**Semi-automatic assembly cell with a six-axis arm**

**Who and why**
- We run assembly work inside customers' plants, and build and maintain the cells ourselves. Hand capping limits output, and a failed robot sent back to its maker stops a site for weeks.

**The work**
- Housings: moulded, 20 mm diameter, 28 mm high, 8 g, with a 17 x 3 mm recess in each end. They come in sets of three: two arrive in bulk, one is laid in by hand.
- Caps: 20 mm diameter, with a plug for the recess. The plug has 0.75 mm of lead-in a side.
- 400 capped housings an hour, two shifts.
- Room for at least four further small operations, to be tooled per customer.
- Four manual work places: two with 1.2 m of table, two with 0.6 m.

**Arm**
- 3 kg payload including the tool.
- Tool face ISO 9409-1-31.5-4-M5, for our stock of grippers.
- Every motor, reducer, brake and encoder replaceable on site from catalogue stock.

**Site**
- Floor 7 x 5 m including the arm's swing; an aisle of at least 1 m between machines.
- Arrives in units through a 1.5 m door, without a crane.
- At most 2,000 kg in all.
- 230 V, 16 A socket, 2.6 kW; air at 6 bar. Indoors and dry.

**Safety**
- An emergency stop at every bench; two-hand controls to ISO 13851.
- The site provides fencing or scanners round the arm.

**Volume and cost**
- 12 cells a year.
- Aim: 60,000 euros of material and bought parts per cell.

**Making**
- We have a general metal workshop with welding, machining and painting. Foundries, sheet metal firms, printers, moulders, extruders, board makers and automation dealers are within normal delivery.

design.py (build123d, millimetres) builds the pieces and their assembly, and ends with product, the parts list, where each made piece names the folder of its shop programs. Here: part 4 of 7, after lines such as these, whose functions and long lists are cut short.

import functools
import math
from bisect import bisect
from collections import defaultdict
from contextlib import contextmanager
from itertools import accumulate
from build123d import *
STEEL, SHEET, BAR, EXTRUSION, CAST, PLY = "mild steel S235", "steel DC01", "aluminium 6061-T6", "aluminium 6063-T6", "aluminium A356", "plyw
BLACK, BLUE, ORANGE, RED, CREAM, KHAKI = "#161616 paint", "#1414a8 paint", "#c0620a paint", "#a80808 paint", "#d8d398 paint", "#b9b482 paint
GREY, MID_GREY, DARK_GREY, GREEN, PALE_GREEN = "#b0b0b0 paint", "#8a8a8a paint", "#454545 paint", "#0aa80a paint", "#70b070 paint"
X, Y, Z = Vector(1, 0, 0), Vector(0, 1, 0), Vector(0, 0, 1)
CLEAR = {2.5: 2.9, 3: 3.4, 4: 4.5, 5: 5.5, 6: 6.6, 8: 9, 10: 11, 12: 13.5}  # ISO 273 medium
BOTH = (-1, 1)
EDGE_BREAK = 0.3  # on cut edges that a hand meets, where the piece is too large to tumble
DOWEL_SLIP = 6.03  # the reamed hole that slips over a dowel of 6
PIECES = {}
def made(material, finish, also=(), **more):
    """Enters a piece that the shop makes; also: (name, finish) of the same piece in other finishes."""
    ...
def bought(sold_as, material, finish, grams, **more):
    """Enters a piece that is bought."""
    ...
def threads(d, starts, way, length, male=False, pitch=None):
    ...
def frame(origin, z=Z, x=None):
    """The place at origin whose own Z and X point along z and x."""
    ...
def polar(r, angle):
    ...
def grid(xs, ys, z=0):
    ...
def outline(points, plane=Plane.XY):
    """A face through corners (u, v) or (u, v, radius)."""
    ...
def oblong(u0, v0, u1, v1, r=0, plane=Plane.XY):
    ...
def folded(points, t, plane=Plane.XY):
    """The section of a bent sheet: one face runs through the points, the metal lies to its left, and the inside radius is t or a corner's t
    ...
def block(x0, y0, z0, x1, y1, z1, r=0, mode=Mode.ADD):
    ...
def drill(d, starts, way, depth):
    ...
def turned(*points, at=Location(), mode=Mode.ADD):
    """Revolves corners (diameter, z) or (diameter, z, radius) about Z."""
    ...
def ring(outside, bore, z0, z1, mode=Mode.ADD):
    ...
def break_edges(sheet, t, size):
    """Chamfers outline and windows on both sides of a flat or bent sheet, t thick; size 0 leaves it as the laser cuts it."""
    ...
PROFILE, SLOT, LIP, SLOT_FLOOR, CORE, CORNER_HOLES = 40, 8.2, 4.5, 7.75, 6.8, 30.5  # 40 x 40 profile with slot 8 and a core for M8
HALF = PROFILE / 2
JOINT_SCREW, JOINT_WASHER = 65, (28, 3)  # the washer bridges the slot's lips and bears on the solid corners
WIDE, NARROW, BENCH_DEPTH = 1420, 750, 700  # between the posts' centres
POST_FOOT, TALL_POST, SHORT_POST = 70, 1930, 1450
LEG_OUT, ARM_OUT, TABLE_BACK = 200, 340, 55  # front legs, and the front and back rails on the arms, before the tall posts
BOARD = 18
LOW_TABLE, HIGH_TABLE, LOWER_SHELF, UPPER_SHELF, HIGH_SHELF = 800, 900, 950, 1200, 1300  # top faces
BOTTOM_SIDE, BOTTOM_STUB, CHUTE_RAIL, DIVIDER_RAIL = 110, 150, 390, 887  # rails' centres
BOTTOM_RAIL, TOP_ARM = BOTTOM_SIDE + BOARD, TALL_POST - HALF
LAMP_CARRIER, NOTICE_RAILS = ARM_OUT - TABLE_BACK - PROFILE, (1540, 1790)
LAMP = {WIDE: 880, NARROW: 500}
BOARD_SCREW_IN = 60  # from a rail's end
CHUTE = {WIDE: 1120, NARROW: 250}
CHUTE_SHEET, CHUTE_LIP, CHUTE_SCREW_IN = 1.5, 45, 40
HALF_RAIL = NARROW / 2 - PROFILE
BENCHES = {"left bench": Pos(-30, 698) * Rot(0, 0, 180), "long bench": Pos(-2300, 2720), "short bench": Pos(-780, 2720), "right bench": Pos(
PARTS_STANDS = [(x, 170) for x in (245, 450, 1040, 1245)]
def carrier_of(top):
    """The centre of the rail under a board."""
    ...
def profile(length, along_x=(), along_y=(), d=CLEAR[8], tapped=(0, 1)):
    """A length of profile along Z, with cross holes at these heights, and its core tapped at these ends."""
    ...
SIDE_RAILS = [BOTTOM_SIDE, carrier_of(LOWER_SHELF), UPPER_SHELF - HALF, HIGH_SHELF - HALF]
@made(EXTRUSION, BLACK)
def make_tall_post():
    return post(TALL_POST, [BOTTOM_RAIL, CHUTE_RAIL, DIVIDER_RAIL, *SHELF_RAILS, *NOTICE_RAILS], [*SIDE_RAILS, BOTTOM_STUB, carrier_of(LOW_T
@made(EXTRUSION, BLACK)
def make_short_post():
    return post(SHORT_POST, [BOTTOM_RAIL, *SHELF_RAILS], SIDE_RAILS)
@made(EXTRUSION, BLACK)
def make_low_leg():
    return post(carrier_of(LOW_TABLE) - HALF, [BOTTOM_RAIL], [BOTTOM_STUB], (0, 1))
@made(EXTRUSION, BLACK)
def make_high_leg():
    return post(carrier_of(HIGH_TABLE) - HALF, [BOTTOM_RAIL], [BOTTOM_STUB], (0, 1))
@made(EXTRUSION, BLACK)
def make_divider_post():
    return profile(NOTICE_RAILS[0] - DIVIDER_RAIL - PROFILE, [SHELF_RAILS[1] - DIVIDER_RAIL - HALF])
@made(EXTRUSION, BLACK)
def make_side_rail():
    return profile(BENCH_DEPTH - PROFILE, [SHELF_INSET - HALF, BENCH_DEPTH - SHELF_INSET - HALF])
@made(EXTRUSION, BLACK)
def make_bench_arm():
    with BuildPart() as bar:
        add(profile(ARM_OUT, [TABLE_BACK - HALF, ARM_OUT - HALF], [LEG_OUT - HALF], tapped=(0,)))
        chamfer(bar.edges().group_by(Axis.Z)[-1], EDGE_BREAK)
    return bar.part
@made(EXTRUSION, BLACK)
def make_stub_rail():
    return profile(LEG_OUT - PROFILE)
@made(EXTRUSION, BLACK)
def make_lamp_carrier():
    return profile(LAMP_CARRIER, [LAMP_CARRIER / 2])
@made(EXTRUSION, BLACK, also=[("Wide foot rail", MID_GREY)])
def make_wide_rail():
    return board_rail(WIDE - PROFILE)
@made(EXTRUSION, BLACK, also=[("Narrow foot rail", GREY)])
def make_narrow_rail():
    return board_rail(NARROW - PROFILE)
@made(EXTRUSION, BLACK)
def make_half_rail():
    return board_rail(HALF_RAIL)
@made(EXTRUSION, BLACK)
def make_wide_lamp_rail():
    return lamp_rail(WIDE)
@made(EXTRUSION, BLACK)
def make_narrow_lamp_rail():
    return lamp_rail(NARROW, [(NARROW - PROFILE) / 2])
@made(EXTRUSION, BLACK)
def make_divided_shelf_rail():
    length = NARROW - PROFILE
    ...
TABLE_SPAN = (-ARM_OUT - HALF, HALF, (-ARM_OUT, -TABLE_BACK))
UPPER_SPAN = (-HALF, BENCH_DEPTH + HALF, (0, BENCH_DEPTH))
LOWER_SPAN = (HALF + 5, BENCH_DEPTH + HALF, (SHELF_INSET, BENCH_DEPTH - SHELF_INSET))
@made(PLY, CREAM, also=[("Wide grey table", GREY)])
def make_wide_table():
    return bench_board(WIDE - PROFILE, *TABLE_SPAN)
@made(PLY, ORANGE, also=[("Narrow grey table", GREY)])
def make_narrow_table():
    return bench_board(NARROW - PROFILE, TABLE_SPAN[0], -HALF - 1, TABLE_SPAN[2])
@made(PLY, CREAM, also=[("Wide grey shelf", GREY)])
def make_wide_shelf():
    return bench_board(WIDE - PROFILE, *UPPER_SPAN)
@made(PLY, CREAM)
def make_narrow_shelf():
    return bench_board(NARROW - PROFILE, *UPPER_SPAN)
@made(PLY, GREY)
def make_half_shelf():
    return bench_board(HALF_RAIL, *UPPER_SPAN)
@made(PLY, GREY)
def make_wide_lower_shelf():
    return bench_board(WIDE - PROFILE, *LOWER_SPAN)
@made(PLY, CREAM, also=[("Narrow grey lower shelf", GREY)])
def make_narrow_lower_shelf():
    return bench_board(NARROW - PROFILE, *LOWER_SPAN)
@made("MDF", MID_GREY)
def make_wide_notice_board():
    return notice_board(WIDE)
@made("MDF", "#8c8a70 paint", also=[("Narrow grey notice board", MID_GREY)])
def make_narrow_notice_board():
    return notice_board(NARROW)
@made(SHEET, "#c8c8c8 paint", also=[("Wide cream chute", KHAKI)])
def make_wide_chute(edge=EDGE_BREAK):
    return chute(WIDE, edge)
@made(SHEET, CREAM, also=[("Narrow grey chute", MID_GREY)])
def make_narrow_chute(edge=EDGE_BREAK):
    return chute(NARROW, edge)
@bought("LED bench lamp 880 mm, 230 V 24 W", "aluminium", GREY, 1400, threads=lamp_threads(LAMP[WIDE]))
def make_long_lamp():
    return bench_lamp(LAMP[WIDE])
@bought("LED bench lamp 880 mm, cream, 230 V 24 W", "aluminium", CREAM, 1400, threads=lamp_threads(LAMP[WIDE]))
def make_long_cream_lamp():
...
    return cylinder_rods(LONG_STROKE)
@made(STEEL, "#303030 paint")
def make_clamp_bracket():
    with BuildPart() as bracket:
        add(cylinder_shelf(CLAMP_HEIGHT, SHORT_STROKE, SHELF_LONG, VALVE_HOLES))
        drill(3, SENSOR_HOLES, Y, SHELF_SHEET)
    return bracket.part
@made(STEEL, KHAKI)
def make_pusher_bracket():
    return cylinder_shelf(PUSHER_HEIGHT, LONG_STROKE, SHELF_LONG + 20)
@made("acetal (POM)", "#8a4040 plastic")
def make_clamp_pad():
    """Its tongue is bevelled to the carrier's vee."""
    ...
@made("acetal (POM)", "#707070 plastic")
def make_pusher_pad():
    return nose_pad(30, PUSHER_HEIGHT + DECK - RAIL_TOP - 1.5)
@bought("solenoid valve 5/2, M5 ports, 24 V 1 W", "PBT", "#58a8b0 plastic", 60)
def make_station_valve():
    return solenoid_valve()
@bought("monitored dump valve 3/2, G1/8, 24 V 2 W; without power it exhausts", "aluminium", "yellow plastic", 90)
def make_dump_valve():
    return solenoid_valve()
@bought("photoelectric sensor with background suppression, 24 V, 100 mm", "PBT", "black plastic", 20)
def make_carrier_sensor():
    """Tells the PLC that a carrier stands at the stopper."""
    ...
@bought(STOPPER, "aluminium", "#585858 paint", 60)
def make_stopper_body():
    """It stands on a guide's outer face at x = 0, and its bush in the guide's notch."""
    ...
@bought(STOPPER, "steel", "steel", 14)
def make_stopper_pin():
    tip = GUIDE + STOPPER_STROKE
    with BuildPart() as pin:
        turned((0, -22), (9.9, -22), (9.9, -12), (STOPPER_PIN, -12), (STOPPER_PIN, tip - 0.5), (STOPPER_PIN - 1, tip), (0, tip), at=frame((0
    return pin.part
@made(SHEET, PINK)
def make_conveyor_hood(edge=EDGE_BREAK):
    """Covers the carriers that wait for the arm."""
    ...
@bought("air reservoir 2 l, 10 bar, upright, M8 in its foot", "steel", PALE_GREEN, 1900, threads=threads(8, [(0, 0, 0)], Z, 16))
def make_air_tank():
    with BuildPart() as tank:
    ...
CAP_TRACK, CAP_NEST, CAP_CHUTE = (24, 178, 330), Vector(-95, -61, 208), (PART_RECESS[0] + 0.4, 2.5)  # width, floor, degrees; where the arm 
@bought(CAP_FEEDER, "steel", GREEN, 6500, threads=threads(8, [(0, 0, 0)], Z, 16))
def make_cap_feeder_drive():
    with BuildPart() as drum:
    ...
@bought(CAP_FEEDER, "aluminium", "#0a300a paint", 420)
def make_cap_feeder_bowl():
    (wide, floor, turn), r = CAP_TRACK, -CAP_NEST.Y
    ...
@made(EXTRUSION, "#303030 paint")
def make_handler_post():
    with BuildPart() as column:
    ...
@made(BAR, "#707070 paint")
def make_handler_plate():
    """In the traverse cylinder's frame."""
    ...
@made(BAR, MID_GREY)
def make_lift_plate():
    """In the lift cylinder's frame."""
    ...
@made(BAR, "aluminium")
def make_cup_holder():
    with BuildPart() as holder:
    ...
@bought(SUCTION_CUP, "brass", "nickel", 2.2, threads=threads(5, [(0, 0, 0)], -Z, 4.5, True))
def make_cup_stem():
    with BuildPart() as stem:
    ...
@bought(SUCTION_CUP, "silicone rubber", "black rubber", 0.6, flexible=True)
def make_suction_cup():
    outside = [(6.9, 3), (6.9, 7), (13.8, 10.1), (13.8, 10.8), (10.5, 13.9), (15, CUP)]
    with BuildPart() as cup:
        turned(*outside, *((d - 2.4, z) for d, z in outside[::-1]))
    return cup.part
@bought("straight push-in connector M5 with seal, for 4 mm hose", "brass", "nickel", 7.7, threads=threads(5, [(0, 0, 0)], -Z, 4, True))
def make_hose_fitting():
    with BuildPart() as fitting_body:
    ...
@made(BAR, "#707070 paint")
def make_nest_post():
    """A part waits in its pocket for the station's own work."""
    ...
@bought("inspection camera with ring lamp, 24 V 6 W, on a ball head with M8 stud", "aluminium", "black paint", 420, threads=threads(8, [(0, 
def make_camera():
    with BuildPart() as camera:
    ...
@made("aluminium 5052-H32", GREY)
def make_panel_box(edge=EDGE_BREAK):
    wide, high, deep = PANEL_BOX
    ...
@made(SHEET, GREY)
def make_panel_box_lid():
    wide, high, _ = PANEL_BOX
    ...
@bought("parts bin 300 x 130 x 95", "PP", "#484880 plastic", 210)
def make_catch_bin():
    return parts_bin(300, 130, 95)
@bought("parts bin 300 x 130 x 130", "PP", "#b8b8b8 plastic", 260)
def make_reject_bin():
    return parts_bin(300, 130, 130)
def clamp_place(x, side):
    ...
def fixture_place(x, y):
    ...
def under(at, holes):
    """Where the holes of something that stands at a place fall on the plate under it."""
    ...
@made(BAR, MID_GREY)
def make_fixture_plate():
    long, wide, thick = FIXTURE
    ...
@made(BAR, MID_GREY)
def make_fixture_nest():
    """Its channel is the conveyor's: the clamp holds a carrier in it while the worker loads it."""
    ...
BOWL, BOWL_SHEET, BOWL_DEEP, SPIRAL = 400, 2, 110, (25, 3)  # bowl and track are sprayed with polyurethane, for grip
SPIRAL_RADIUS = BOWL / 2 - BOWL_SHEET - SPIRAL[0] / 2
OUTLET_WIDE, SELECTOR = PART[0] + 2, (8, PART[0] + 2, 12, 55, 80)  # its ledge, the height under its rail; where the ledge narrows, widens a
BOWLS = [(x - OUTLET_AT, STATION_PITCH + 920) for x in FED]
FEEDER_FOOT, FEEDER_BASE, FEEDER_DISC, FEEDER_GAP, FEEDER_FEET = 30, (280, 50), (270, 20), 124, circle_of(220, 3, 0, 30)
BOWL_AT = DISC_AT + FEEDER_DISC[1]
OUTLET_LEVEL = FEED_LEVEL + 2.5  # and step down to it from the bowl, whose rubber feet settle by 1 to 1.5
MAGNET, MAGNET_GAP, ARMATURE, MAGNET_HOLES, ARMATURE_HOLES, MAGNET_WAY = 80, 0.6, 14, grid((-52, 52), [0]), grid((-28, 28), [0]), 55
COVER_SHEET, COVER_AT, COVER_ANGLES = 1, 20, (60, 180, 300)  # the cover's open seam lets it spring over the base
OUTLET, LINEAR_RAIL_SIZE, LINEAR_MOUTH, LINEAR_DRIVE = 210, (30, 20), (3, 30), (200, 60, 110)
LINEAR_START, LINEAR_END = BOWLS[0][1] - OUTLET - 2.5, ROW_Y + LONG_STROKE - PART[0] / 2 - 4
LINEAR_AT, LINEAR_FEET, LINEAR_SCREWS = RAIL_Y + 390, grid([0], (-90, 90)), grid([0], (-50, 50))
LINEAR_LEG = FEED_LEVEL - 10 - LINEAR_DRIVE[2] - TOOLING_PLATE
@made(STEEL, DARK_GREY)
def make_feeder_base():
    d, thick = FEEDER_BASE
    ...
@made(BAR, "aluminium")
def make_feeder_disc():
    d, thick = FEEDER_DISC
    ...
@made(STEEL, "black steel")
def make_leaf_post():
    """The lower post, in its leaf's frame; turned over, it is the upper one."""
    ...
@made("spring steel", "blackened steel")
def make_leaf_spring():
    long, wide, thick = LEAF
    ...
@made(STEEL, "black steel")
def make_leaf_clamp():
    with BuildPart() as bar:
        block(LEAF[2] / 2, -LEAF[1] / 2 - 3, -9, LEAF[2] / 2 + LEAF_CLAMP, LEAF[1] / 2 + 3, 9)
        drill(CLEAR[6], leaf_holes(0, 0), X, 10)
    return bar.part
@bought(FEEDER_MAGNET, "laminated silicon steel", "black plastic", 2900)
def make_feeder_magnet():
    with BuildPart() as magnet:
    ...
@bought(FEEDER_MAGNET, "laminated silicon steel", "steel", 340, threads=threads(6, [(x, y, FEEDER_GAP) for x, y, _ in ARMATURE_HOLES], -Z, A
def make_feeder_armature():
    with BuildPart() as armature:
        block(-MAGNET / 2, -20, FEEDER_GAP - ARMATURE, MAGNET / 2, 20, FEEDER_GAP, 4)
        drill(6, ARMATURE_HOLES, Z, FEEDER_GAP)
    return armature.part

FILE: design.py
@bought("rubber buffer 40 x 30, M8 stud and M8 hole, 45 Shore", "rubber", "black rubber", 75, threads=threads(8, [(0, 0, 0)], -Z, 12, True) + threads(8, [(0, 0, FEEDER_FOOT)], -Z, 12))
def make_feeder_foot():
    with BuildPart() as foot:
        turned((0, -12), (8, -12), (8, 0), (40, 0), (40, FEEDER_FOOT), (8, FEEDER_FOOT), (8, FEEDER_FOOT - 12), (0, FEEDER_FOOT - 12))
    return foot.part


COVER_HIGH, COVER_SEAM = FEEDER_BASE[1] + FEEDER_GAP - COVER_AT - 6, 1


@made(SHEET, DARK_GREY)
def make_feeder_cover():
    r = FEEDER_BASE[0] / 2
    with BuildPart() as cover:
        revolve(Rot(0, 0, COVER_SEAM / 2) * oblong(r, 0, r + COVER_SHEET, COVER_HIGH, 0, Plane.XZ), Axis.Z, 360 - COVER_SEAM)
        for a in COVER_ANGLES:
            drill(CLEAR[4], [(*polar(r - 1, a), 12)], Vector(polar(1, a)), 4)
    return cover.part


BOWL_CORNER, CONE = 4, 15


@made("aluminium 5052-H32", GREEN)
def make_feeder_bowl():
    with BuildPart() as bowl:
        revolve(folded([(CLEAR[12] / 2, 0), (BOWL / 2, 0, BOWL_CORNER), (BOWL / 2, BOWL_DEEP)], BOWL_SHEET, Plane.XZ), Axis.Z)
        block(SPIRAL_RADIUS - 15, -BOWL / 2, OUTLET_LEVEL - BOWL_AT - BOWL_SHEET, BOWL / 2 + 1, 0, BOWL_DEEP, mode=Mode.SUBTRACT)  # outlet
    return bowl.part


SPIRAL_TURN, SPIRAL_FOOT = 330, BOWL_SHEET + BOWL_CORNER


def spiral(radius, wide, thick, fall, turn):
    """A strip that falls anticlockwise from +X."""
    path = Edge.make_helix(fall * 360 / turn, fall, radius, normal=(0, 0, -1), lefthand=True)
    path = Rot(0, 0, -math.degrees(math.atan2((path @ 0).Y, (path @ 0).X))) * path
    with BuildPart() as track:
        sweep(oblong(-wide / 2, -thick / 2, wide / 2, thick / 2, 0, Plane(path @ 0, X, path % 0)), path, is_frenet=True)
    return track.part


@made("aluminium 5052-H32", "#087808 paint")
def make_spiral_track():
    """Parts climb it clockwise, and leave at +X."""
    return spiral(SPIRAL_RADIUS, *SPIRAL, OUTLET_LEVEL - BOWL_AT - SPIRAL_FOOT - SPIRAL[1], SPIRAL_TURN)


RAMP, RAMP_ANGLE, RAMP_TIP = (130, 8), 3, 0.4  # length and plate; it ends level with the spiral's foot


@made("aluminium 5052-H32", "#087808 paint")
def make_spiral_ramp():
    """Leads the parts from the bowl's floor up onto the spiral."""
    long, thick = RAMP
    with BuildPart() as ramp:
        ring(BOWL - 2 * (BOWL_SHEET + BOWL_CORNER), 2 * SPIRAL_RADIUS - SPIRAL[0], 0, thick)
        block(0, 0.5, 0, BOWL, long, thick, mode=Mode.INTERSECT)
        face_off((0, long, RAMP_TIP), (0, *polar(1, 90 - RAMP_ANGLE)))
    return ramp.part


@made("aluminium 5052-H32", GREEN)
def make_bowl_outlet():
    """A standing part crosses its narrow ledge leaning on the rail; a lying one passes under the rail, and drops back into the bowl."""
    (ledge, under_rail, narrow, widen, whole), t = SELECTOR, BOWL_SHEET
    half, edge = OUTLET_WIDE / 2 + t, OUTLET_WIDE / 2 - ledge
    with BuildPart() as outlet:
        extrude(folded([(-half, PART[1]), (-half, -t), (half, -t), (half, PART[1])], t, Plane.XZ), OUTLET - 0.5, dir=-Y)
        flat = 2 * t - half
        window = [(-half, 0), (flat, 0), (flat, -narrow), (edge, -narrow), (edge, -widen), (flat, -whole), (-half, -whole)]
        extrude(outline(window, Plane.XY.offset(-t)), under_rail + t, dir=Z, mode=Mode.SUBTRACT)
    return outlet.part


@made(BAR, "#10d010 paint")
def make_bowl_cone():
    """Clamps the bowl to its disc, and sheds the parts toward the track."""
    with BuildPart() as cone:
        turned((CLEAR[12], 0), (200, 0), (200, 4), (30, CONE), (CLEAR[12], CONE))
    return cone.part


LINEAR_FEEDER = "linear vibratory drive 200 mm, 230 V 25 VA, 100 Hz"


@bought(LINEAR_FEEDER, "steel", DARK_GREY, 3800)
def make_linear_drive_base():
    long, wide, high = LINEAR_DRIVE
    with BuildPart() as base:
        block(-wide / 2, -long / 2, 0, wide / 2, long / 2, 12, 4)
        block(-wide / 2, 25 - long / 2, 12, wide / 2, long / 2 - 25, high - 35)
        for y in (-68, 68):  # leaf springs
            extrude(outline([(y - 1, high - 35), (y + 1, high - 35), (y + 7, high - 15), (y + 5, high - 15)], Plane.YZ), 20, both=True)
        drill(CLEAR[8], LINEAR_FEET, Z, 12)
    return base.part


@bought(LINEAR_FEEDER, "aluminium", "aluminium", 260, threads=threads(4, [(x, y, LINEAR_DRIVE[2]) for x, y, _ in LINEAR_SCREWS], -Z, 12))
def make_linear_drive_top():
    with BuildPart() as top:
        block(-20, -80, LINEAR_DRIVE[2] - 15, 20, 80, LINEAR_DRIVE[2])
        drill(4, [(x, y, LINEAR_DRIVE[2]) for x, y, _ in LINEAR_SCREWS], -Z, 12)
    return top.part


@made(EXTRUSION, "#303030 paint")
def make_linear_leg():
    return profile(LINEAR_LEG)


@made(BAR, "#909090 paint")
def make_linear_rail():
    """Its channel's floor is z = 0; the first part stops against its closed end."""
    (wide, high), (flare, run) = LINEAR_RAIL_SIZE, LINEAR_MOUTH
    start, end = LINEAR_START - LINEAR_AT, LINEAR_END - LINEAR_AT
    with BuildPart() as rail:
        block(-wide / 2, end, -10, wide / 2, start, high - 10)
        block(-PART[0] / 2 - 0.5, end + 3.8, 0, PART[0] / 2 + 0.5, start + 20, high, 8, Mode.SUBTRACT)
        extrude(outline([(s * (PART[0] / 2 + 0.5 + u), start - v) for s, u, v in ((-1, 0, run), (1, 0, run), (1, flare, 0), (-1, flare, 0))]), high, dir=Z, mode=Mode.SUBTRACT)
        drill(CLEAR[4], LINEAR_SCREWS, -Z, 10)
        drill(8, LINEAR_SCREWS, -Z, 4.5)
    return rail.part


# ================================================================ decks
def stand_feet(x, y, half):
    return [(x, y + s * (half + STAND_FOOT), 0) for s in BOTH]


CONVEYOR_DRIVE = Pos(CONVEYOR[0] + MOTOR_CENTRES / 2, LINE_Y, DECK)
TRACK_DRIVE = Pos(TRACK_ROLLERS[0] - MOTOR_CENTRES / 2, LINE_Y, DECK)
TRACK_STANDS = [(x + END_BOLTS[0], y) for x, y in zip(TRACK_ROLLERS, (LINE_Y, RAIL_Y))]
PUSHER = Pos(PUSHER_AT, RAIL_Y, DECK + PUSHER_HEIGHT)
ARM_WAY = (BOXES[0] + BOX_ROOF_WAY[0], BOX_ROOF_WAY[1])  # the arm's two cables and its hose pass the deck here
CLAMP_WAY = (-168, 0, 0)  # in a clamp's frame: its leads and hose pass the deck here
CONVEYOR_WAY, TRACK_WAY, PUSHER_WAY, CAP_FEEDER_WAY = (80, 550), (2100, 550), (PUSHER_AT - 190, RAIL_Y + 90), (SMALL_FEEDER[0] + 110, SMALL_FEEDER[1])
LINK_WAYS, TANK_WAYS = [(2230, LINE_Y + 110), (2170, RAIL_Y - 75)], [(x + 135, y) for x, y in AIR_TANKS]
TOOLING_WAYS = [(x + POST_SIDE, ROW_Y + POST_BACK + 45) for x in HANDLERS] + [(x, y + 85) for x, y in MASTS[:2]] + [(MASTS[2][0] - 55, MASTS[2][1])]  # behind each post, but beside the last mast
PANEL_WAY, (GRIPPER_VALVE, DUMP_VALVE) = (PANEL_BOX_AT[0], PANEL_BOX_AT[1] + PANEL_BOX[2] / 2), (frame((x, 520, FRAME_TOP), -Z, X) for x in (1030, 1620))
DECK_BUTTONS = [(x, STATION_PITCH + 62) for x in (350, 640, 1435, 1645)]  # the pusher's two-hand control, spaced to ISO 13851, then the line's start and halt
DECK_EARTH = (1010, 600)  # under each deck
ROBOT_DECK_WAYS = {40: [ARM_WAY, LINK_WAYS[0]], 18: [CONVEYOR_WAY, TRACK_WAY, CAP_FEEDER_WAY, *TANK_WAYS, *(p for at in CLAMPS for p in under(clamp_place(*at), [CLAMP_WAY]))]}
FEEDER_DECK_WAYS = {40: [LINK_WAYS[1], PUSHER_WAY], 24: [(x, y - MAGNET_WAY) for x, y in BOWLS]}
HANDLER_FEET = [(x + POST_SIDE, ROW_Y + POST_BACK, 0) for x in HANDLERS]

HANDLER_PINS = [p for foot in HANDLER_FEET for p in under(Pos(foot), POST_PINS)]
TOOLING_POSTS = HANDLER_FEET + [(x, ROW_Y + LONG_STROKE, 0) for x in HANDLERS if x not in FED] + [(x, LINEAR_AT + y, 0) for x in FED for _, y, _ in LINEAR_FEET] + [(*p, 0) for p in MASTS]


def deck(y0, edge, taps, holes):
    """Its top is z = 0. taps and holes: places on the cell's floor plan, by size."""
    with BuildPart() as plate:
        block(0, 0, -DECK_PLATE, LENGTH, WIDTH, 0, 3)
        break_edges(plate, DECK_PLATE, edge)
        for d, places in (*taps.items(), *holes.items()):
            drill(d, [(p[0], p[1] - y0, 0) for p in places], -Z, DECK_PLATE)
    return plate.part


@made(STEEL, ORANGE)
def make_robot_deck(edge=EDGE_BREAK):
    arm = Pos(*ROBOT_AT)
    small = [p for x in CONVEYOR_STANDS for p in stand_feet(x, LINE_Y, SIDE)] + stand_feet(*TRACK_STANDS[0], SIDE + END_PLATE[3]) + under(CONVEYOR_DRIVE, MOTOR_FEET) + under(TRACK_DRIVE, MOTOR_FEET)
    small += under(Pos(HOOD_AT, LINE_Y), HOOD_FEET) + [p for at in CLAMPS for p in under(clamp_place(*at), SHELF_FEET)]
    taps = {4: [DECK_EARTH, *under(GRIPPER_VALVE, VALVE_HOLES), *under(DUMP_VALVE, VALVE_HOLES)], 6: small, 8: grid(BEARERS, BEARER_HOLES), 10: under(arm, BASE_BOLT_HOLES)}
    return deck(0, edge, taps, {DOWEL_SLIP: under(arm, BASE_PINS), CLEAR[8]: [*AIR_TANKS, SMALL_FEEDER], **ROBOT_DECK_WAYS})


# The holes for the arm's two pins are reamed through the bushes of one jig plate
DECK_TOLERANCES = {"features": [{"at": [ROBOT_AT[0] + x, ROBOT_AT[1] + y, -DECK_PLATE / 2], "size": "H7", "position": 0.065} for x, y, _ in BASE_PINS]}


@made(STEEL, ORANGE)
def make_feeder_deck(edge=EDGE_BREAK):
    small = stand_feet(*TRACK_STANDS[1], SIDE + END_PLATE[3]) + under(PUSHER, SHELF_FEET) + [(PANEL_WAY[0] + x, PANEL_WAY[1]) for x in PANEL_BOX_FEET]
    large = [(x, y + STATION_PITCH) for x, y, _ in DECK_SCREWS] + [p for at in BOWLS for p in under(Pos(*at), FEEDER_FEET)]
    return deck(STATION_PITCH, edge, {4: [(DECK_EARTH[0], DECK_EARTH[1] + STATION_PITCH)], 6: small, 8: large}, {CLEAR[8]: TOOLING_POSTS + [(x, RAIL_Y + SIDE + RAIL_POST[1] / 2) for x in RAIL_POSTS], PANEL_BUSH: DECK_BUTTONS, 40: FEEDER_DECK_WAYS[40], 24: [*FEEDER_DECK_WAYS[24], *TOOLING_WAYS, PANEL_WAY]})


@made(BAR, "#383838 paint")
def make_tooling_plate(edge=EDGE_BREAK):
    with BuildPart() as plate:
        block(TOOLING[0], TOOLING[1], 0, TOOLING[2], TOOLING[3], TOOLING_PLATE, 10)
        break_edges(plate, TOOLING_PLATE, edge)
        drill(CLEAR[8], TOOLING_POSTS, Z, TOOLING_PLATE)
        drill(24, TOOLING_WAYS, Z, TOOLING_PLATE)
        drill(DOWEL_SLIP, HANDLER_PINS, Z, TOOLING_PLATE)
    return plate.part


# ================================================================ putting it together
# Screws without a lock nut get medium threadlocker in the arm, the feeders and the handlers; it is not drawn
PLACES, LUGS = defaultdict(list), {}
BODIES, JOINS, JOINTS, STOPS, COUPLES, DRIVES, SPRINGS, BENDS, CABLES = defaultdict(list), [], [], [], [], [], [], [], []
BASES, STEPS = [Location()], [[]]  # where the unit in hand stands, and its steps so far


def point(p):
    return [round(v, 3) for v in (BASES[-1] * Pos(p)).position]


def heading(way):
    return [round(v, 5) for v in (BASES[-1] * Pos(Vector(way).normalized())).position - BASES[-1].position]


@contextmanager
def within(at):
    """Places are counted from at."""
    BASES.append(BASES[-1] * at)
    yield
    BASES.pop()


@contextmanager
def unit(name, at=Location(), way=Z, travel=300, **more):
    """What is put inside is built aside, and then fitted as one."""
    step, steps = {"put": [f"@{name}"], "from": heading(way), "travel": travel, **more}, []
    STEPS.append(steps)
    with within(at):
        yield
    STEPS.pop()
    STEPS[-1] += [{"group": name, "steps": steps}, step]


def copy_of(piece, at, body=None):
    PLACES[piece].append(BASES[-1] * (at if isinstance(at, Location) else Pos(at)))
    name = f"{piece}-{len(PLACES[piece])}"
    if body:
        BODIES[body].append(name)
    return name


def step(names, way=Z, travel=100, **more):
    STEPS[-1].append({"put": names, **({"from": heading(way), "travel": travel} if way is not None else {}), **more})
    return names


def put(piece, at=Location(), way=Z, travel=100, body=None, **more):
    """One step of assembly: a copy at each place; gives the copy's name, or a list for a list of places."""
    joins = {how: more.pop(how) for how in ("weld", "glue", "press", "snap", "rests", "clamp") if how in more}
    names = step([copy_of(piece, p, body) for p in (at if isinstance(at, list) else [at])], way, travel, **more)
    for how, others in joins.items():
        JOINS.extend([name, other, how] for name in names for other in ([others] if isinstance(others, str) else others))
    return names if isinstance(at, list) else names[0]


def put_unit(parts, at=Location(), way=Z, travel=100):
    """The parts (piece, body) of one bought unit, in one step."""
    return step([copy_of(piece, at, body) for piece, body in parts], way, travel)

def screws(kind, d, length, seats, out, body=None, aside=None):
    """Screws whose heads bear at the seats and face out; aside: the move that brings them over their holes."""
    piece = f"{kind} screw M{d}x{length}"
    PIECES[piece] = {"bought": f"{dict(Cap='ISO4762', Button='ISO7380', Set='ISO4026')[kind]} M{d}x{length}"}
    if aside:
        return put(piece, [frame(p, out) for p in seats], None, body=body, path=[[v * move.length for v in heading(move)] for move in (out * (length + 5), aside)])
    return put(piece, [frame(p, out) for p in seats], out, length + 5, body)


def nuts(kind, d, seats, out, **joins):
    PIECES[f"{kind} nut M{d}"] = {"bought": f"{dict(Lock='ISO7040', Clinch='CLINCH')[kind]} M{d}"}
    return put(f"{kind} nut M{d}", [frame(p, out) for p in seats], out, 20, **joins)


def bushes(hole, places, z, out, wall):
    """Lines the cables' holes in a wall, whose face at z looks along out."""
    PIECES[f"Cable bush {hole}"] = {"bought": f"push-in cable grommet for a {hole} mm hole", "material": "rubber", "finish": "black rubber", "grams": round(hole / 10)}
    put(f"Cable bush {hole}", [frame((p[0], p[1], z), out) for p in places], out, 15, press=wall)


def earth_screw(name, at, length=6, body=None):
    """The paint is masked under the lug."""
    with within(at):
        put("Earth lug", travel=10, body=body)
        screws("Button", 4, length, [(0, 0, LUG[0])], Z, body)
    LUGS[name] = body, PLACES["Earth lug"][-1] * Pos(LUG[1], 0, 2.6)


def earth_tab(name, at, sheet, body=None):
    put("Earth tab", at, Plane(at).z_dir, 20, body, weld=sheet)
    LUGS[name] = body, PLACES["Earth tab"][-1] * frame((0.4, 0, 10), -X, Z)


def joint(name, kind, on, at, axis, span=None, **more):
    """The joint and the body that it moves have one name."""
    JOINTS.append({"name": name, "type": kind, "on": on, "moves": name, "at": point(at), "axis": heading(axis), **({"range": list(span)} if span else {}), **more})


def joint_screws(seats, out):
    put("Joint screw", [frame(p, out) for p in seats], out, JOINT_SCREW)


def rails(piece, starts, way, length, flat=X, fit=Z, tee_nuts=()):
    """Rails between two members, with a screw through each member into the core. tee_nuts: (seat, out) of nuts slid in beforehand."""
    if tee_nuts:
        with unit(f"rail with nuts {len(PLACES['Slot nut'])}", way=fit, travel=60):
            put(piece, frame(starts[0], way, flat))
            for p, out in sorted(tee_nuts, key=lambda nut: Vector(nut[0]).X):
                put("Slot nut", frame(Vector(p) - out * LIP, out, way), way, length)
    else:
        put(piece, [frame(p, way, flat) for p in starts], fit, 60)
    joint_screws([Vector(p) - way * PROFILE for p in starts], -way)
    joint_screws([Vector(p) + way * (length + PROFILE) for p in starts], way)


def lay_board(piece, x0, length, top, span, way):
    name = put(piece, (x0, 0, top - BOARD), way, 800)
    put("Wood screw", [frame(p, -Z) for p in grid((x0 + BOARD_SCREW_IN, x0 + length - BOARD_SCREW_IN), span[2], carrier_of(top) - SLOT_FLOOR)], -Z, 75)
    return name


def bench(name, width, table, boards, lamp, chute_at, divided=False):
    """boards: the pieces of table, upper shelf, lower shelf, notice board and chute."""
    size, length, ends = "Wide" if width == WIDE else "Narrow", width - PROFILE, (0, width)
    rail, holed_rail, upper = f"{size} rail", f"{size} lamp rail", HIGH_SHELF if divided else UPPER_SHELF
    across = lambda piece, places, fit=Z, tee_nuts=(): rails(piece, [(HALF, y, z) for y, z in places], X, length, Y, fit, tee_nuts)
    for x in ends:
        with unit(f"{name} side {1 + bool(x)}", Pos(x, 0), X, 100):
            put("Tall post", (0, 0, POST_FOOT))
            put("Side rail", [frame((0, HALF, z), Y, X) for z in (*SIDE_RAILS[:2], upper - HALF)], Y)
            put("Short post", (0, BENCH_DEPTH, POST_FOOT), Y)
            for y, out in ((-HALF, -Y), (BENCH_DEPTH + HALF, Y)):
                joint_screws([(0, y, z) for z in (*SIDE_RAILS[:2], upper - HALF)], out)
            put("Bench arm", [frame((0, -HALF, z), -Y, X) for z in (carrier_of(table), TOP_ARM)], -Y)
            put("Stub rail", frame((0, -HALF, BOTTOM_STUB), -Y, X), -Y)
            joint_screws([(0, HALF, z) for z in (BOTTOM_STUB, carrier_of(table), TOP_ARM)], Y)
            put("Low leg" if table == LOW_TABLE else "High leg", (0, -LEG_OUT, POST_FOOT), -Y, 250)
            joint_screws([(0, -LEG_OUT - HALF, BOTTOM_STUB)], -Y)
            joint_screws([(0, -LEG_OUT, table - BOARD)], Z)
            put("Bench foot", grid([0], (-LEG_OUT, 0, BENCH_DEPTH)), -Z, 30)
    chute_screws = [(chute_at + x, y, z + HALF) for x in (CHUTE_SCREW_IN, CHUTE[width] - CHUTE_SCREW_IN) for y, z in ((0, CHUTE_RAIL), (BENCH_DEPTH, BOTTOM_RAIL))]
    castors = grid((110, width - 110), (0, BENCH_DEPTH), BOTTOM_RAIL - HALF)
    straps = grid([TESTER_AT + TESTER[0] / 2] * (name == "left bench"), (0, BENCH_DEPTH), BOTTOM_RAIL + HALF)
    for y, z in ((0, BOTTOM_RAIL), (BENCH_DEPTH, BOTTOM_RAIL), (0, CHUTE_RAIL)):
        across(rail, [(y, z)], Z, [(p, Z * (p[2] - z) / HALF) for p in chute_screws + castors + straps if p[1] == y and abs(p[2] - z) == HALF])
    buttons = [(kind, Vector(x, -ARM_OUT - HALF, carrier_of(table))) for kind, x in BENCH_BUTTONS.get(name, ())]
    across(rail, [(-TABLE_BACK, carrier_of(table))])
    across(rail, [(-ARM_OUT, carrier_of(table))], Z, [(p - X * BUTTON_LUG[0], -Y) for _, p in buttons])
    across(f"{size} foot rail", [(-LEG_OUT, BOTTOM_RAIL)])
    for p in castors:
        put_unit([("Bench castor fork", None), ("Bench castor wheel", None)], Pos(p), -Z, 20)
    put(boards[4], (chute_at, 0, 0), Z, 60)
    screws("Button", 8, 12, [Vector(p) + Z * CHUTE_SHEET for p in chute_screws], Z)
    if boards[2]:
        across(rail, [(y, carrier_of(LOWER_SHELF)) for y in LOWER_SPAN[2]])
        lay_board(boards[2], HALF, length, LOWER_SHELF, LOWER_SPAN, Y)
    if straps:
        put("Tester cabinet", (TESTER_AT, 0, BOTTOM_RAIL + HALF), Y, 800)
        for p, s in zip(straps, BOTH):
            screws("Button", 8, 14, [Vector(p) + Z * TESTER_STRAP], Z, aside=Y * s * 40)
    across(holed_rail if divided else rail, [(0, NOTICE_RAILS[0])])
    if divided:
        across(holed_rail, [(0, DIVIDER_RAIL)])
        rails("Divider post", [(width / 2, 0, DIVIDER_RAIL + HALF)], Z, NOTICE_RAILS[0] - DIVIDER_RAIL - PROFILE, X, -Y)
        rails("Half rail", [(width / 2 + HALF, 0, carrier_of(upper))], X, HALF_RAIL, Y)
        across("Divided shelf rail", [(BENCH_DEPTH, carrier_of(upper))])
        put("Stub rail", (width / 2, BENCH_DEPTH, upper - BOARD))
        joint_screws([(width / 2, BENCH_DEPTH, carrier_of(upper) - HALF)], -Z)
        shelf = lay_board(boards[1], width / 2 + HALF, HALF_RAIL, upper, UPPER_SPAN, Y)
    else:
        across(rail, [(y, carrier_of(upper)) for y in UPPER_SPAN[2]])
        shelf = lay_board(boards[1], HALF, length, upper, UPPER_SPAN, Y)
    top = lay_board(boards[0], HALF, length, table, TABLE_SPAN, -Y)
    starts = [p for kind, p in buttons if kind == "Start"]
    if starts:
        put("Start strap", frame(starts[0], -Y, X), -Y, 30)
    for kind, p in buttons:
        behind = START_STRAP[1] * (kind == "Start")
        with within(frame(p - Y * behind, -Y, X)):
            if kind == "Start":
                put("Start station box", travel=30)
                hooded("Start station head", Pos(0, 0, BUTTON_BOX[1]))
            else:
                step([copy_of("Stop station box", Location()), copy_of("Stop station head", (0, 0, BUTTON_BOX[1]))], Z, 30)
            screws("Button", 8, 14 + behind, [(-BUTTON_LUG[0], 0, BUTTON_LUG[1])], Z)
    put(boards[3], (0, 0, NOTICE_RAILS[0]), Z, 420)
    across(rail, [(0, NOTICE_RAILS[1])])
    across(holed_rail, [(-y, TOP_ARM) for y in (TABLE_BACK, ARM_OUT)])
    rails("Lamp carrier", [(width / 2 + s * (LAMP[width] + PROFILE) / 2, -TABLE_BACK - HALF, TOP_ARM) for s in BOTH], -Y, LAMP_CARRIER)
    put(lamp, ((width - LAMP[width]) / 2, -(ARM_OUT + TABLE_BACK) / 2, TOP_ARM))
    for s in BOTH:
        screws("Button", 8, 50, [(width / 2 + s * (LAMP[width] / 2 + PROFILE), -(ARM_OUT + TABLE_BACK) / 2, TOP_ARM)], X * s)
    return top, shelf


def benches():
    with unit("left bench", BENCHES["left bench"], -X, 500):
        table, shelf = bench("left bench", WIDE, LOW_TABLE, ("Wide grey table", "Wide grey shelf", "Wide lower shelf", "Wide notice board", "Wide chute"), "Long lamp", 30)
        put("Parts stand", [(x, y, UPPER_SHELF) for x, y in PARTS_STANDS], rests=shelf)
        put("Catch bin", (188, -128, LOW_TABLE), -Y, 400, rests=table)
        put("Reject bin", (180, -278, LOW_TABLE), Z, 100, rests=table)
    with unit("short bench", BENCHES["short bench"], -X, 500):
        table, _ = bench("short bench", NARROW, HIGH_TABLE, ("Narrow grey table", "Half shelf", "Narrow grey lower shelf", "Narrow grey notice board", "Narrow grey chute"), "Short lamp", 250, True)
        with unit("bench fixture", Pos(190, -185, HIGH_TABLE)):
            put("Fixture plate", rests=table)
            put("Fixture nest", [(x, y, FIXTURE[2]) for x, y, _ in FIXTURE_NESTS])
            screws("Button", 8, 16, [(x, y, FIXTURE_SINK) for x, y, _ in FIXTURE_NESTS], -Z)
            for k, at in enumerate(FIXTURE_CLAMPS):
                clamp_station(f"bench clamp {k + 1}", fixture_place(*at))
    with unit("long bench", BENCHES["long bench"], -X, 500):
        bench("long bench", WIDE, HIGH_TABLE, ("Wide table", "Wide shelf", None, "Wide notice board", "Wide cream chute"), "Long cream lamp", 270)
    with unit("right bench", BENCHES["right bench"], X, 800):
        bench("right bench", NARROW, LOW_TABLE, ("Narrow table", "Narrow shelf", "Narrow lower shelf", "Narrow notice board", "Narrow chute"), "Short cream lamp", 470)


def cabinet_frame(name, pedestals):
    """Welded by MIG; with pedestals, the front is open between them. Gives what hangs its doors."""
    edge, low, high = TUBE / 2, FRAME_FOOT + TUBE / 2, FRAME_TOP - TUBE / 2
    xs, ys = (edge, LENGTH - edge), (edge, WIDTH - edge)
    with unit(name):
        corners = put("Corner post", [Pos(xs[i], ys[j], FRAME_FOOT) * Rot(0, 0, 90 * k) for k, (i, j) in enumerate(((0, 0), (1, 0), (1, 1), (0, 1)))])
        pairs, cross = (corners[:2], corners[2:]), lambda x, z: frame((x, TUBE, z), Y, X)
        ends = [put("Cross tube", [cross(x, low), cross(x, high)], X * s, 60, weld=posts) for x, s, posts in zip(xs, BOTH, (corners[::3], corners[1:3]))]
        back_sill = put("Long tube", frame((TUBE, ys[1], low), X), Y, 60, weld=pairs[1])
        if pedestals:
            sills = [put("Short tube", frame((x, edge, low), X), -Y, 60, weld=post) for x, post in zip((TUBE, MULLIONS[2] + edge), corners)]
            fronts = [put("Pedestal post", (x, edge, FRAME_FOOT), -Y, 60, weld=sill) for x, sill in zip(MULLIONS[::2], sills)]
            for x, post in zip(MULLIONS[::2], fronts):
                put("Cross tube", cross(x, low), -Z, 60, weld=[post, back_sill])
        else:
            sills = [put("Long tube", frame((TUBE, edge, low), X), -Y, 60, weld=pairs[0])] * 2
            joists = put("Cross tube", [cross(x, low) for x in MULLIONS], -Z, 60, weld=[sills[0], back_sill])
            fronts = put("Mullion", [(x, edge, SILL) for x in MULLIONS], weld=sills[0])
            put("Floor pan", (0, 0, SILL + PAN), Z, 700, weld=joists)
        backs = put("Mullion", [Pos(x, ys[1], SILL) * Rot(0, 0, 180) for x in MULLIONS], weld=back_sill)
        lintels = [put("Long tube", frame((TUBE, y, high), X), weld=[*posts, *uprights]) for y, posts, uprights in zip(ys, pairs, (fronts, backs))]
        bearers = put("Deck bearer", [cross(x, high) for x in BEARERS], weld=lintels)
        if pedestals:
            put("Cross tube", [cross(x, high) for x in MULLIONS[::2]], weld=lintels)
            earth_tab(name, frame(FRAME_EARTH, -Z, Y), bearers[1])
        seat = FRAME_FOOT - FOOT_PLATE[2]
        plates = [(0, 0, X, Y, [ends[0][0], sills[0]]), (LENGTH, 0, -X, Y, [ends[1][0], sills[1]]), (0, WIDTH, X, -Y, [ends[0][0], back_sill]), (LENGTH, WIDTH, -X, -Y, [ends[1][0], back_sill])]
        plates += [(MULLIONS[1] - edge, WIDTH, X, -Y, [back_sill])] + [(MULLIONS[1] - edge, 0, X, Y, [sills[0]])] * (not pedestals)
        for x, y, u, v, tubes in plates:
            put("Foot plate", frame((x, y, seat + FOOT_PLATE[2] / 2), u.cross(v), u), -Z, 30, weld=tubes)
        hung = [doors(f"{name} end door", "End door", frame((LENGTH, WIDTH / 2, OPENING_MIDDLE), Z, Y), END_BAY, corners[1:3], ends[1][1])]
        if not pedestals:
            hung += [doors(f"{name} door pair {k + 1},", "Front door", Pos((MULLIONS[k] + MULLIONS[k + 1]) / 2, 0, OPENING_MIDDLE), WIDE_BAY, fronts[k:k + 2], lintels[0]) for k in range(2)]
    put("Cabinet foot", [Vector(x, y) + (u + v) * FOOT_IN for x, y, u, v, _ in plates], -Z, 40)
    for x, y, u, v, _ in plates[:4]:
        put_unit([("Cabinet castor fork", None), ("Cabinet castor wheel", None)], frame(Vector(x, y, seat) + u * FOOT_IN + v * CASTOR_IN, Z, v), -Z, 30)
    return hung


def hinge_places(wide, side):
    """For a door whose hinge edge is at side * wide / 2, and whose outer face is y = 0."""
    return [frame((side * (wide / 2 + HINGE_OUT), -HINGE_OUT, z * HINGE_PITCH / 2), Z * side, X * side) for z in BOTH]


def weld_hinges(wide, side, post):
    return put("Hinge frame leaf", hinge_places(wide, side), -Y, 30, weld=post)


def hang(body, piece, wide, side, knuckles, magnet, fittings=()):
    """Its leaves are welded to the bare door, which is then painted, fitted out and hung on loose pins. fittings: (front, back, place); with them it has a lock, without them a pull."""
    hinges, face = hinge_places(wide, side), frame((0, 0, 0), Y, X * side)
    hooked = {"turn": {"at": point((DOOR_LOCK[0] - 21, LOCK_GRIP)), "axis": [0, 0, -1], "angle": 6}, "path": [[16, -1.7, 0], [0, -120, 0]]} if fittings else {}
    with unit(body, way=-Y, travel=90, **hooked):
        leaf = put(piece, face, Y, body=body)
        moving = put("Hinge door leaf", hinges, -Y, 30, body, weld=leaf)
        with within(face):
            if fittings:
                earth_tab(body, Pos(DOOR_EARTH), leaf, body)
            for front, back, at in fittings:
                fitting(front, back, frame(at, -Z, X), body)
            if piece == "Switch door":
                put("Cable clip", [(CLIP_AT, v, PANEL_SHEET) for _, v in (MAIN_SWITCH, DOOR_STOP)], Z, 20, body, glue=leaf)
            if fittings:
                with within(frame(DOOR_LOCK, -Z, X)):
                    lock = [put("Lock cam", way=-Z, travel=30, body=f"{body} lock"), f"Lock barrel-{len(PLACES['Lock barrel'])}"]
                    joint(f"{body} lock", "hinge", body, (0, 0, 0), Z, (0, 90), holds_by=lock)
            else:
                put("Flush pull", (PULL_IN - wide / 2, 0, 0), -Z, 30, body, snap=leaf)
    pins = put("Hinge pin", [at.position + Z * (HINGE_LONG / 2) for at in hinges], None, path=[[0, 0, HINGE_LONG + 5], [60 * v for v in heading(-Y)]])
    JOINS.extend([pin, knuckle, "press"] for pin, knuckle in zip(pins, knuckles))
    swing, meeting = (POST_SWING, [leaf, "Track post-1"]) if body == "robot cabinet end door right" else (DOOR_SWING, [moving[1], knuckles[1]])
    # Shut, its magnet holds it; open, it stays where the hand leaves it
    joint(body, "hinge", "frame", hinges[0].position, Z * side, (0, swing), holds_by="hand", **({"after": {f"{body} lock": 90}} if fittings else {}))
    STOPS.extend([{"joint": body, "at": 0, "between": [leaf, magnet]}, {"joint": body, "at": swing, "between": meeting}])


def doors(name, piece, at, bay, posts, lintel):
    """Welds on the hinges' frame leaves and the tab for two magnets, and gives what hangs the pair of doors."""
    wide, knuckles = door_width(bay), []
    middles = [Pos(side * (wide + DOOR_GAP) / 2, 0) for side in BOTH]
    tab = put("Catch tab", at * frame((0, CATCH_AT, OPENING / 2), -Y, X) * Pos(0, 0, -3), -Z, 30, weld=lintel)
    for side, post, middle in zip(BOTH, posts, middles):
        with within(at * middle):
            knuckles.append(weld_hinges(wide, side, post))

    def hang_pair():
        with within(at):
            magnets = put("Door magnet", [frame((side * CATCH_SIDE, CATCH_AT, OPENING / 2 - CATCH_DOWN), -Y) for side in BOTH], -Y, 40, glue=tab)
            for side, pair, middle, magnet, word in zip(BOTH, knuckles, middles, magnets, ("left", "right")):
                with within(middle):
                    hang(f"{name} {word}", piece, wide, side, pair, magnet)
    return hang_pair


def fit_panel(piece, middle, inward, wide):
    with within(frame((*middle, OPENING_MIDDLE), inward, Z.cross(inward))):
        seats = lambda s, inside: [(s * (wide / 2 - inside), y * PANEL_SCREWS / 2, PANEL_HOLE) for y in BOTH]
        sheet = put(piece, way=-Z, travel=60)
        put("Panel shim", [frame(p, -X * s) for s in BOTH for p in seats(s, 0)], -Z, 30)
        for s in BOTH:
            screws("Button", 4, 8, seats(s, PANEL_GAP + PANEL_SHEET), -X * s, aside=Z * 70)
        if piece == "Service panel":
            put("Flush pull", BAY_PULLS, -Z, 30, snap=sheet)
        if piece == "Pedestal side":
            bushes(50, [(0, PEDESTAL_WAY - OPENING_MIDDLE)], 0, -Z, sheet)


def back_and_end_panels():
    for x in (TUBE + NARROW_BAY / 2, LENGTH - TUBE - NARROW_BAY / 2):
        fit_panel("Narrow back panel", (x, WIDTH), -Y, NARROW_BAY)
    for a, b in zip(MULLIONS, MULLIONS[1:]):
        fit_panel("Back panel", ((a + b) / 2, WIDTH), -Y, WIDE_BAY)
    fit_panel("End panel", (0, WIDTH / 2), X, END_BAY)


def fitting(front, back, at, body=None):
    """A panel fitting whose own Z points out of the sheet."""
    with within(at):
        put(front, way=Z, travel=30, body=body)
        put(back, way=-Z, travel=30, body=body)


def hooded(head, at):
    """The head of a two-hand button, which clamps its hood."""
    with within(at):
        put("Button hood", travel=40)
        put(head, (0, 0, BUTTON_HOOD[3]), travel=60)


def fit_gear(piece, size, at):
    put(piece, (*at, 0), Z, 30)
    screws("Button", 4, 6, gear_holes(size, at), Z)


def control_box(name, x, piece, gear, fittings=()):
    wide, deep, high = BOX
    middle = Pos(wide / 2, 0, high / 2)
    with unit(name, Pos(x, 0, BOX_FOOT), -Y, 500):
        wrapper = put("Box wrapper")
        ends = [put("Box end", frame((wide * (1 + s) / 2, (deep - PANEL_SHEET) / 2, high / 2), -X * s, Y), X * s, 60, weld=wrapper) for s in BOTH]
        tab = put("Catch tab", frame((100, CATCH_AT, high - PANEL_SHEET), -Y, X) * Pos(0, 0, -3), -Z, 30, weld=wrapper)
        put("Catch tab", frame((PANEL_SHEET, LOCK_GRIP, high / 2), -Y, Z), X, 30, weld=ends[0])  # the lock's keeper
        earth_tab(f"{name} shell", Pos(BOX_EARTH), wrapper)
        with within(middle):
            knuckles = weld_hinges(BOX_DOOR[0], 1, ends[1])
        with unit(f"{name} gear", frame((wide / 2, deep - PANEL_SHEET - GEAR_PLATE[2], high / 2), -Y, X), path=[[0, -5, 0], [0, 0, -30], [0, -450, 0]]):
            put("Gear plate")
            for kind, (size, at) in gear.items():
                fit_gear(kind, size, at)
            earth_screw(name, Pos(PLATE_EARTH))
        screws("Button", 5, 8, [(wide / 2 + u, deep, high / 2 + v) for u, v, _ in GEAR_SCREWS], Y)
        fitting("Mains gland", "Mains gland nut", frame(BOX_INLET, -Z))
        put("Floor entry", (*BOX_FLOOR_WAY, PANEL_SHEET), Z, 15, press=wrapper)
    screws("Cap", 8, 50, grid([b for b in BEARERS if x < b < x + wide], BEARER_HOLES[:2], LINTEL - PANEL_SHEET), -Z, aside=Z * -50)
    put("Roof entry", frame((x + BOX_ROOF_WAY[0], BOX_ROOF_WAY[1], LINTEL - PANEL_SHEET), -Z, X), -Z, 15, press=wrapper)
    magnet = put("Box magnet", frame((x + 100, CATCH_AT, LINTEL - CATCH_DOWN), -Y), -Y, 40, glue=tab)
    with within(Pos(x, 0, BOX_FOOT) * middle):
        hang(f"{name} door", piece, BOX_DOOR[0], 1, knuckles, magnet, [("Lock barrel", "Lock ring", DOOR_LOCK), *fittings])


def robot_cabinet():
    (hang_pair,) = cabinet_frame("robot cabinet", True)
    for x in (TUBE + NARROW_BAY / 2, LENGTH - TUBE - NARROW_BAY / 2):
        fit_panel("Narrow panel", (x, 0), Y, NARROW_BAY)
    for x, s in zip(MULLIONS[::2], BOTH):
        fit_panel("Pedestal side", (x - s * PANEL_HOLE, WIDTH / 2), X * s, END_BAY)
    back_and_end_panels()
    with unit("robot deck", Pos(0, 0, DECK)):
        cap_seats = robot_deck_posts(put("Robot deck"))
    screws("Cap", 8, 50, grid(BEARERS, BEARER_HOLES[2:], LINTEL), -Z)
    for k, seat in enumerate(cap_seats):
        put("Workpiece cap", Vector(*SMALL_FEEDER, DECK) + CAP_NEST + X * (k * (PART[0] + 0.5)), Z, 20, rests=seat)
    control_box("switch box", BOXES[0], "Switch door", SWITCH_GEAR, [("Main switch knob", "Main switch contacts", MAIN_SWITCH), ("Stop button head", "Stop button contacts", DOOR_STOP)])
    control_box("logic box", BOXES[1], "Box door", LOGIC_GEAR)
    hang_pair()


def feeder_cabinet():
    with within(Pos(0, STATION_PITCH)):
        pairs = cabinet_frame("feeder cabinet", False)
        with within(Pos(0, 0, SILL + PAN)):
            for piece, size, at in PAN_GEAR:
                fit_gear(piece, size, at)
            earth_screw("pan", Pos(PAN_EARTH) * Rot(0, 0, 180))
            bushes(24, [AIR_INLET], 0, Z, "Floor pan-1")
        for x in (TUBE + NARROW_BAY / 2, LENGTH - TUBE - NARROW_BAY / 2):
            fit_panel("Service panel", (x, 0), Y, NARROW_BAY)
        back_and_end_panels()
        with unit("feeder deck", Pos(0, 0, DECK)):
            feeder_deck_posts(put("Feeder deck"))
        screws("Cap", 8, 50, [(x, y, LINTEL) for x, y, _ in DECK_SCREWS], -Z)
        for hang_pair in pairs:
            hang_pair()


J1_RANGE, J2_RANGE, J3_RANGE, J4_RANGE, J5_RANGE, J6_RANGE = (-165, 165), (-70, 88), (-80, 75), (-175, 175), (-125, 120), (-360, 360)
PAYLOAD = 3


def dowels(d, length, starts, way, body, **joins):
    PIECES[f"Dowel {d}x{length}"] = {"bought": f"ISO2338 {d}x{length}"}
    return put(f"Dowel {d}x{length}", [frame(p, way) for p in starts], way, length, body, **joins)


def cartridge(axis, s, at, case, out, ratio):
    """Builds a drive aside and screws it into its link. case and out: the bodies of its housing and of its output."""
    size, spin, back = s.__name__, f"{axis} rotor", can_back(s)
    with unit(f"{axis} cartridge", at, Plane(at).z_dir, 130):
        _, output, wave = put_unit([(f"{size} reducer housing", case), (f"{size} reducer output", out), (f"{size} wave generator", spin)])
        shaft = put(f"{size} rotor shaft", way=-Z, body=spin)
        for way in (X, Y):
            screws("Set", 4, 4, [way * ((s.stub - FIT) / 2 + 4) + Z * SET_SCREW_AT], way, spin)
        magnets = put(f"{size} rotor", way=-Z, body=spin, glue=shaft)
        with unit(f"{axis} motor can", way=-Z, travel=80):
            can = put(f"{size} motor can", body=case)
            iron = put(f"{size} stator", body=case, glue=can)
        screws("Cap", s.can_thread, s.can_screw, can_holes(s, back), -Z, case)
        with within(can_earth(s)):
            put("Small earth lug", travel=10, body=case)
            screws("Button", 3, 6, [(0, 0, SMALL_LUG[0])], Z, case)
        LUGS[f"{axis} can"] = case, PLACES["Small earth lug"][-1] * Pos(SMALL_LUG[1], 0, 1.4)
        inner, outer = put_unit([(f"{size} bearing inner", spin), (f"{size} bearing outer", case)], Pos(0, 0, back), -Z, 40)
        _, disc = put_unit([(f"{size} brake body", case), (f"{size} brake disc", spin)], way=-Z, travel=40)
        JOINS.extend([[inner, shaft, "press"], [outer, can, "press"], [disc, shaft, "glue"]])
        screws("Cap", 3, 14, brake_holes(s, encoder_top(s) + BRAKE_SINK), -Z, case)
        put(f"{size} encoder ring", way=-Z, travel=20, body=spin, glue=shaft)
        put(f"{size} encoder head", way=-Z, travel=20, body=case)
        seat = encoder_top(s) - ENCODER_THICK - ENCODER_BOSS
        if s is Large:
            put("Joint board", frame((0, 0, seat), -Z, -X), -Z, 20, case)
        screws("Cap", 3, 16 if s is Large else 14, encoder_holes(s, seat - BOARD_THICK * (s is Large)), -Z, case)
        joint(spin, "hinge", case, (0, 0, 0), Z)
    with within(at):
        screws("Cap", s.flange_thread, 20 if s is Large else 16, flange_holes(s, s.flange_thick), Z, case)
    COUPLES.append({"follows": spin, "drive": axis, "ratio": ratio, "between": [wave, output], "unit": True})
    return [iron, magnets]


def line_bore(name, s, at, wall, body, link):
    """The tube that keeps the harness off a cartridge's spinning bore."""
    with unit(f"{name} liner", at, Plane(at).z_dir, 280):
        tube = put(f"{s.__name__} cable tube", body=body, glue=link)
        for z, way in ((tube_end(s), -Z), (s.output_face + wall, Z)):
            put(f"{s.__name__} tube bush", frame((0, 0, z), way), way, 10, body, press=tube)


def drive(axis, by, rated, peak, speed, **more):
    DRIVES.append({"joint": axis, "by": by, "rated": rated, "peak": peak, "speed": speed, **more})


def support_bearing(centre, link, case):
    inner, outer = put_unit([("Support bearing inner", "J2"), ("Support bearing outer", case)], frame(centre + X * SUPPORT_FACE, X), -X, 30)
    JOINS.append([outer, link, "press"])
    return inner


def wrist_motor(at, case, spin):
    with within(at):
        joint(spin, "hinge", case, (0, 0, 0), Z)
        return put_unit([("Wrist motor case", case), ("Wrist motor shaft", spin)], way=-Z, travel=30)


def wrist(forearm):
    """Counted from the forearm's origin."""
    centre, motor_at = Vector(0, J5_AT), frame((FORK_FACE, J5_MOTOR_AT, 0), X, Y)
    hand, about_j5 = frame(centre, Y, X), lambda x, holes: [(x, J5_AT + y, z) for y, z, _ in holes]
    joint("J5", "hinge", "J4", centre, -X, J5_RANGE)
    joint("J5 input", "hinge", "J4", centre, -X)
    joint("J6", "hinge", "J5", centre, Y, J6_RANGE)
    with unit("pinned wrist housing", way=Y, travel=130):
        housing = put("Wrist housing", hand, body="J5")
        dowels(*WRIST_PIN, about_j5(WRIST_PILOT + WRIST_PIN_OUT - WRIST_PIN[1], [Flat17.pin]), X, "J5", press=housing)
    _, output, wave = put_unit([("J5 reducer housing", "J4"), ("J5 reducer output", "J5"), ("J5 wave generator", "J5 input")], frame(centre + X * FORK_FACE, -X, Y), X, 30)
    screws("Cap", 3, 20, about_j5(FORK_FACE + Flat17.flange_thick, Flat17.holes), X, "J4")
    screws("Cap", 4, 10, about_j5(WRIST_SEAT, Flat17.output_holes), -X, "J5")
    with unit("wrist trunnion with bearing", way=-X, travel=30):  # the bearing is pressed onto the trunnion by its inner ring, then into the fork by its outer ring
        trunnion = put("Wrist trunnion", frame(centre - X * FORK_FACE, X, Z), body="J5")
        inner, outer = put_unit([("Wrist bearing inner", "J5"), ("Wrist bearing outer", "J4")], frame(centre - X * FORK_FACE, X), X, 30)
    JOINS.extend([[inner, trunnion, "press"], [outer, forearm, "press"]])
    screws("Cap", 3, 20, about_j5(-FORK_FACE - 2, WRIST_TRUNNION_SCREWS), -X, "J5")
    with unit("J5 motor", motor_at, X, 110):
        put("Belt motor plate", body="J4")
        motor = wrist_motor(Location(), "J4", "J5 rotor")
        screws("Cap", 3, 8, [(x, y, SLIDE_PLATE) for x, y, _ in SERVO_HOLES], Z, "J4")
    with within(motor_at):
        screws("Cap", 3, 10, [(x, y, SLIDE_PLATE) for x, y, _ in SLIDE_HOLES], Z, "J4")
        wheels, hub = [], Flat17.flange_thick + 1
        for x, spin in ((0, "J5 rotor"), (BELT_CENTRES, "J5 input")):
            with unit(f"{spin} pulley", Pos(x, 0, hub), Z, 30):
                wheels.append(put("Wrist pulley", body=spin))
                screws("Set", 3, 5, [(Servo.shaft / 2 - 0.5 + 5, 0, WristBelt.hub / 2)], X, spin)
        belt = put("Wrist belt", (0, 0, hub + 1 + WristBelt.hub + WristBelt.wide / 2), None, body="J4", in_place="wound")  # endless, and laid on slack
    COUPLES.append({"follows": "J5 input", "drive": "J5", "ratio": -100, "between": [wave, output], "unit": True})
    COUPLES.append({"follows": "J5 rotor", "drive": "J5 input", "between": wheels, "belt": belt})
    drive("J5", motor, 14, 37, 222, brake=True)
    with within(hand):
        with unit("J6 motor", Pos(0, 0, J6_MOTOR) * J6_CLOCK, Z, 120):
            put("Motor adapter", body="J5")
            motor = wrist_motor(Location(), "J5", "J6 rotor")
            screws("Cap", 3, 10, [(x, y, ADAPTER_SEAT) for x, y, _ in SERVO_HOLES], Z, "J5")
        seat = Pos(0, 0, J6_SEAT)
        _, output, wave = step([copy_of("J6 reducer housing", seat, "J5"), copy_of("J6 reducer output", seat, "J6"), copy_of("J6 wave generator", seat * J6_CLOCK, "J6 rotor")], Z, 30)
        screws("Cap", 3, 28, [(x, y, J6_SEAT) for x, y, _ in Flat14.holes], Z, "J5")
        with within(seat * J6_CLOCK):
            screws("Set", 3, 4, [(Servo.shaft / 2 - 0.5 + 4, 0, WAVE_SCREW)], X, "J6 rotor", X * 40)
        COUPLES.append({"follows": "J6 rotor", "drive": "J6", "ratio": -80, "between": [wave, output], "unit": True})
        drive("J6", motor, 5.4, 19, 360, brake=True)
        with unit("pinned tool flange", travel=20):
            flange = put("Tool flange", (0, 0, FLANGE - TOOL_FLANGE), body="J6")
            dowels(5, 10, [Vector(TOOL_PIN) + Z * (FLANGE - 5)], Z, "J6", press=flange)
        screws("Cap", 3, 10, [(x, y, FLANGE - TOOL_FLANGE + 4) for x, y, _ in Flat14.output_holes], Z, "J6")
        put("Tool plate", (0, 0, FLANGE), Z, 20, "J6")
        screws("Cap", 5, 12, [(x, y, FLANGE + 4.5) for x, y, _ in TOOL_HOLES], Z, "J6")
        with within(Pos(0, 0, FLANGE + TOOL_PLATE)):
            jaws = {"right jaw": Location(), "left jaw": Rot(0, 0, 180)}
            gripper, *sliders = step([copy_of("Gripper body", Location(), "J6"), *(copy_of("Gripper jaw", at, name) for name, at in jaws.items())], Z, 20)
            screws("Cap", 4, 14, grid((-GRIPPER_EARS, GRIPPER_EARS), [0], 5), Z, "J6")
            for (name, at), slider in zip(jaws.items(), sliders):
                with within(at):
                    joint(name, "slide", "J6", (JAW_AT, 0, GRIPPER[2]), -X, (0, JAW_STROKE))
                    finger = put("Gripper finger", way=X, travel=20, body=name)
                    screws("Cap", 3, 12, [Vector(p) + X * FINGER_SECTION[1] for p in JAW_THREADS], X, name)
                    put("Finger pad", (0, 0, FINGER_ROOT + FINGER - VEE_PAD), Z, 20, name, glue=finger)
                drive(name, [gripper, slider], 80, 80, 50)  # one piston opens both jaws; without air the spring keeps its grip


J2_AT = Vector(0, J2_OUT, J2_HEIGHT)
J3_AT = J2_AT + Z * UPPER_ARM
J4_AT = J3_AT + Vector(0, J4_SEAT, J4_OFFSET)
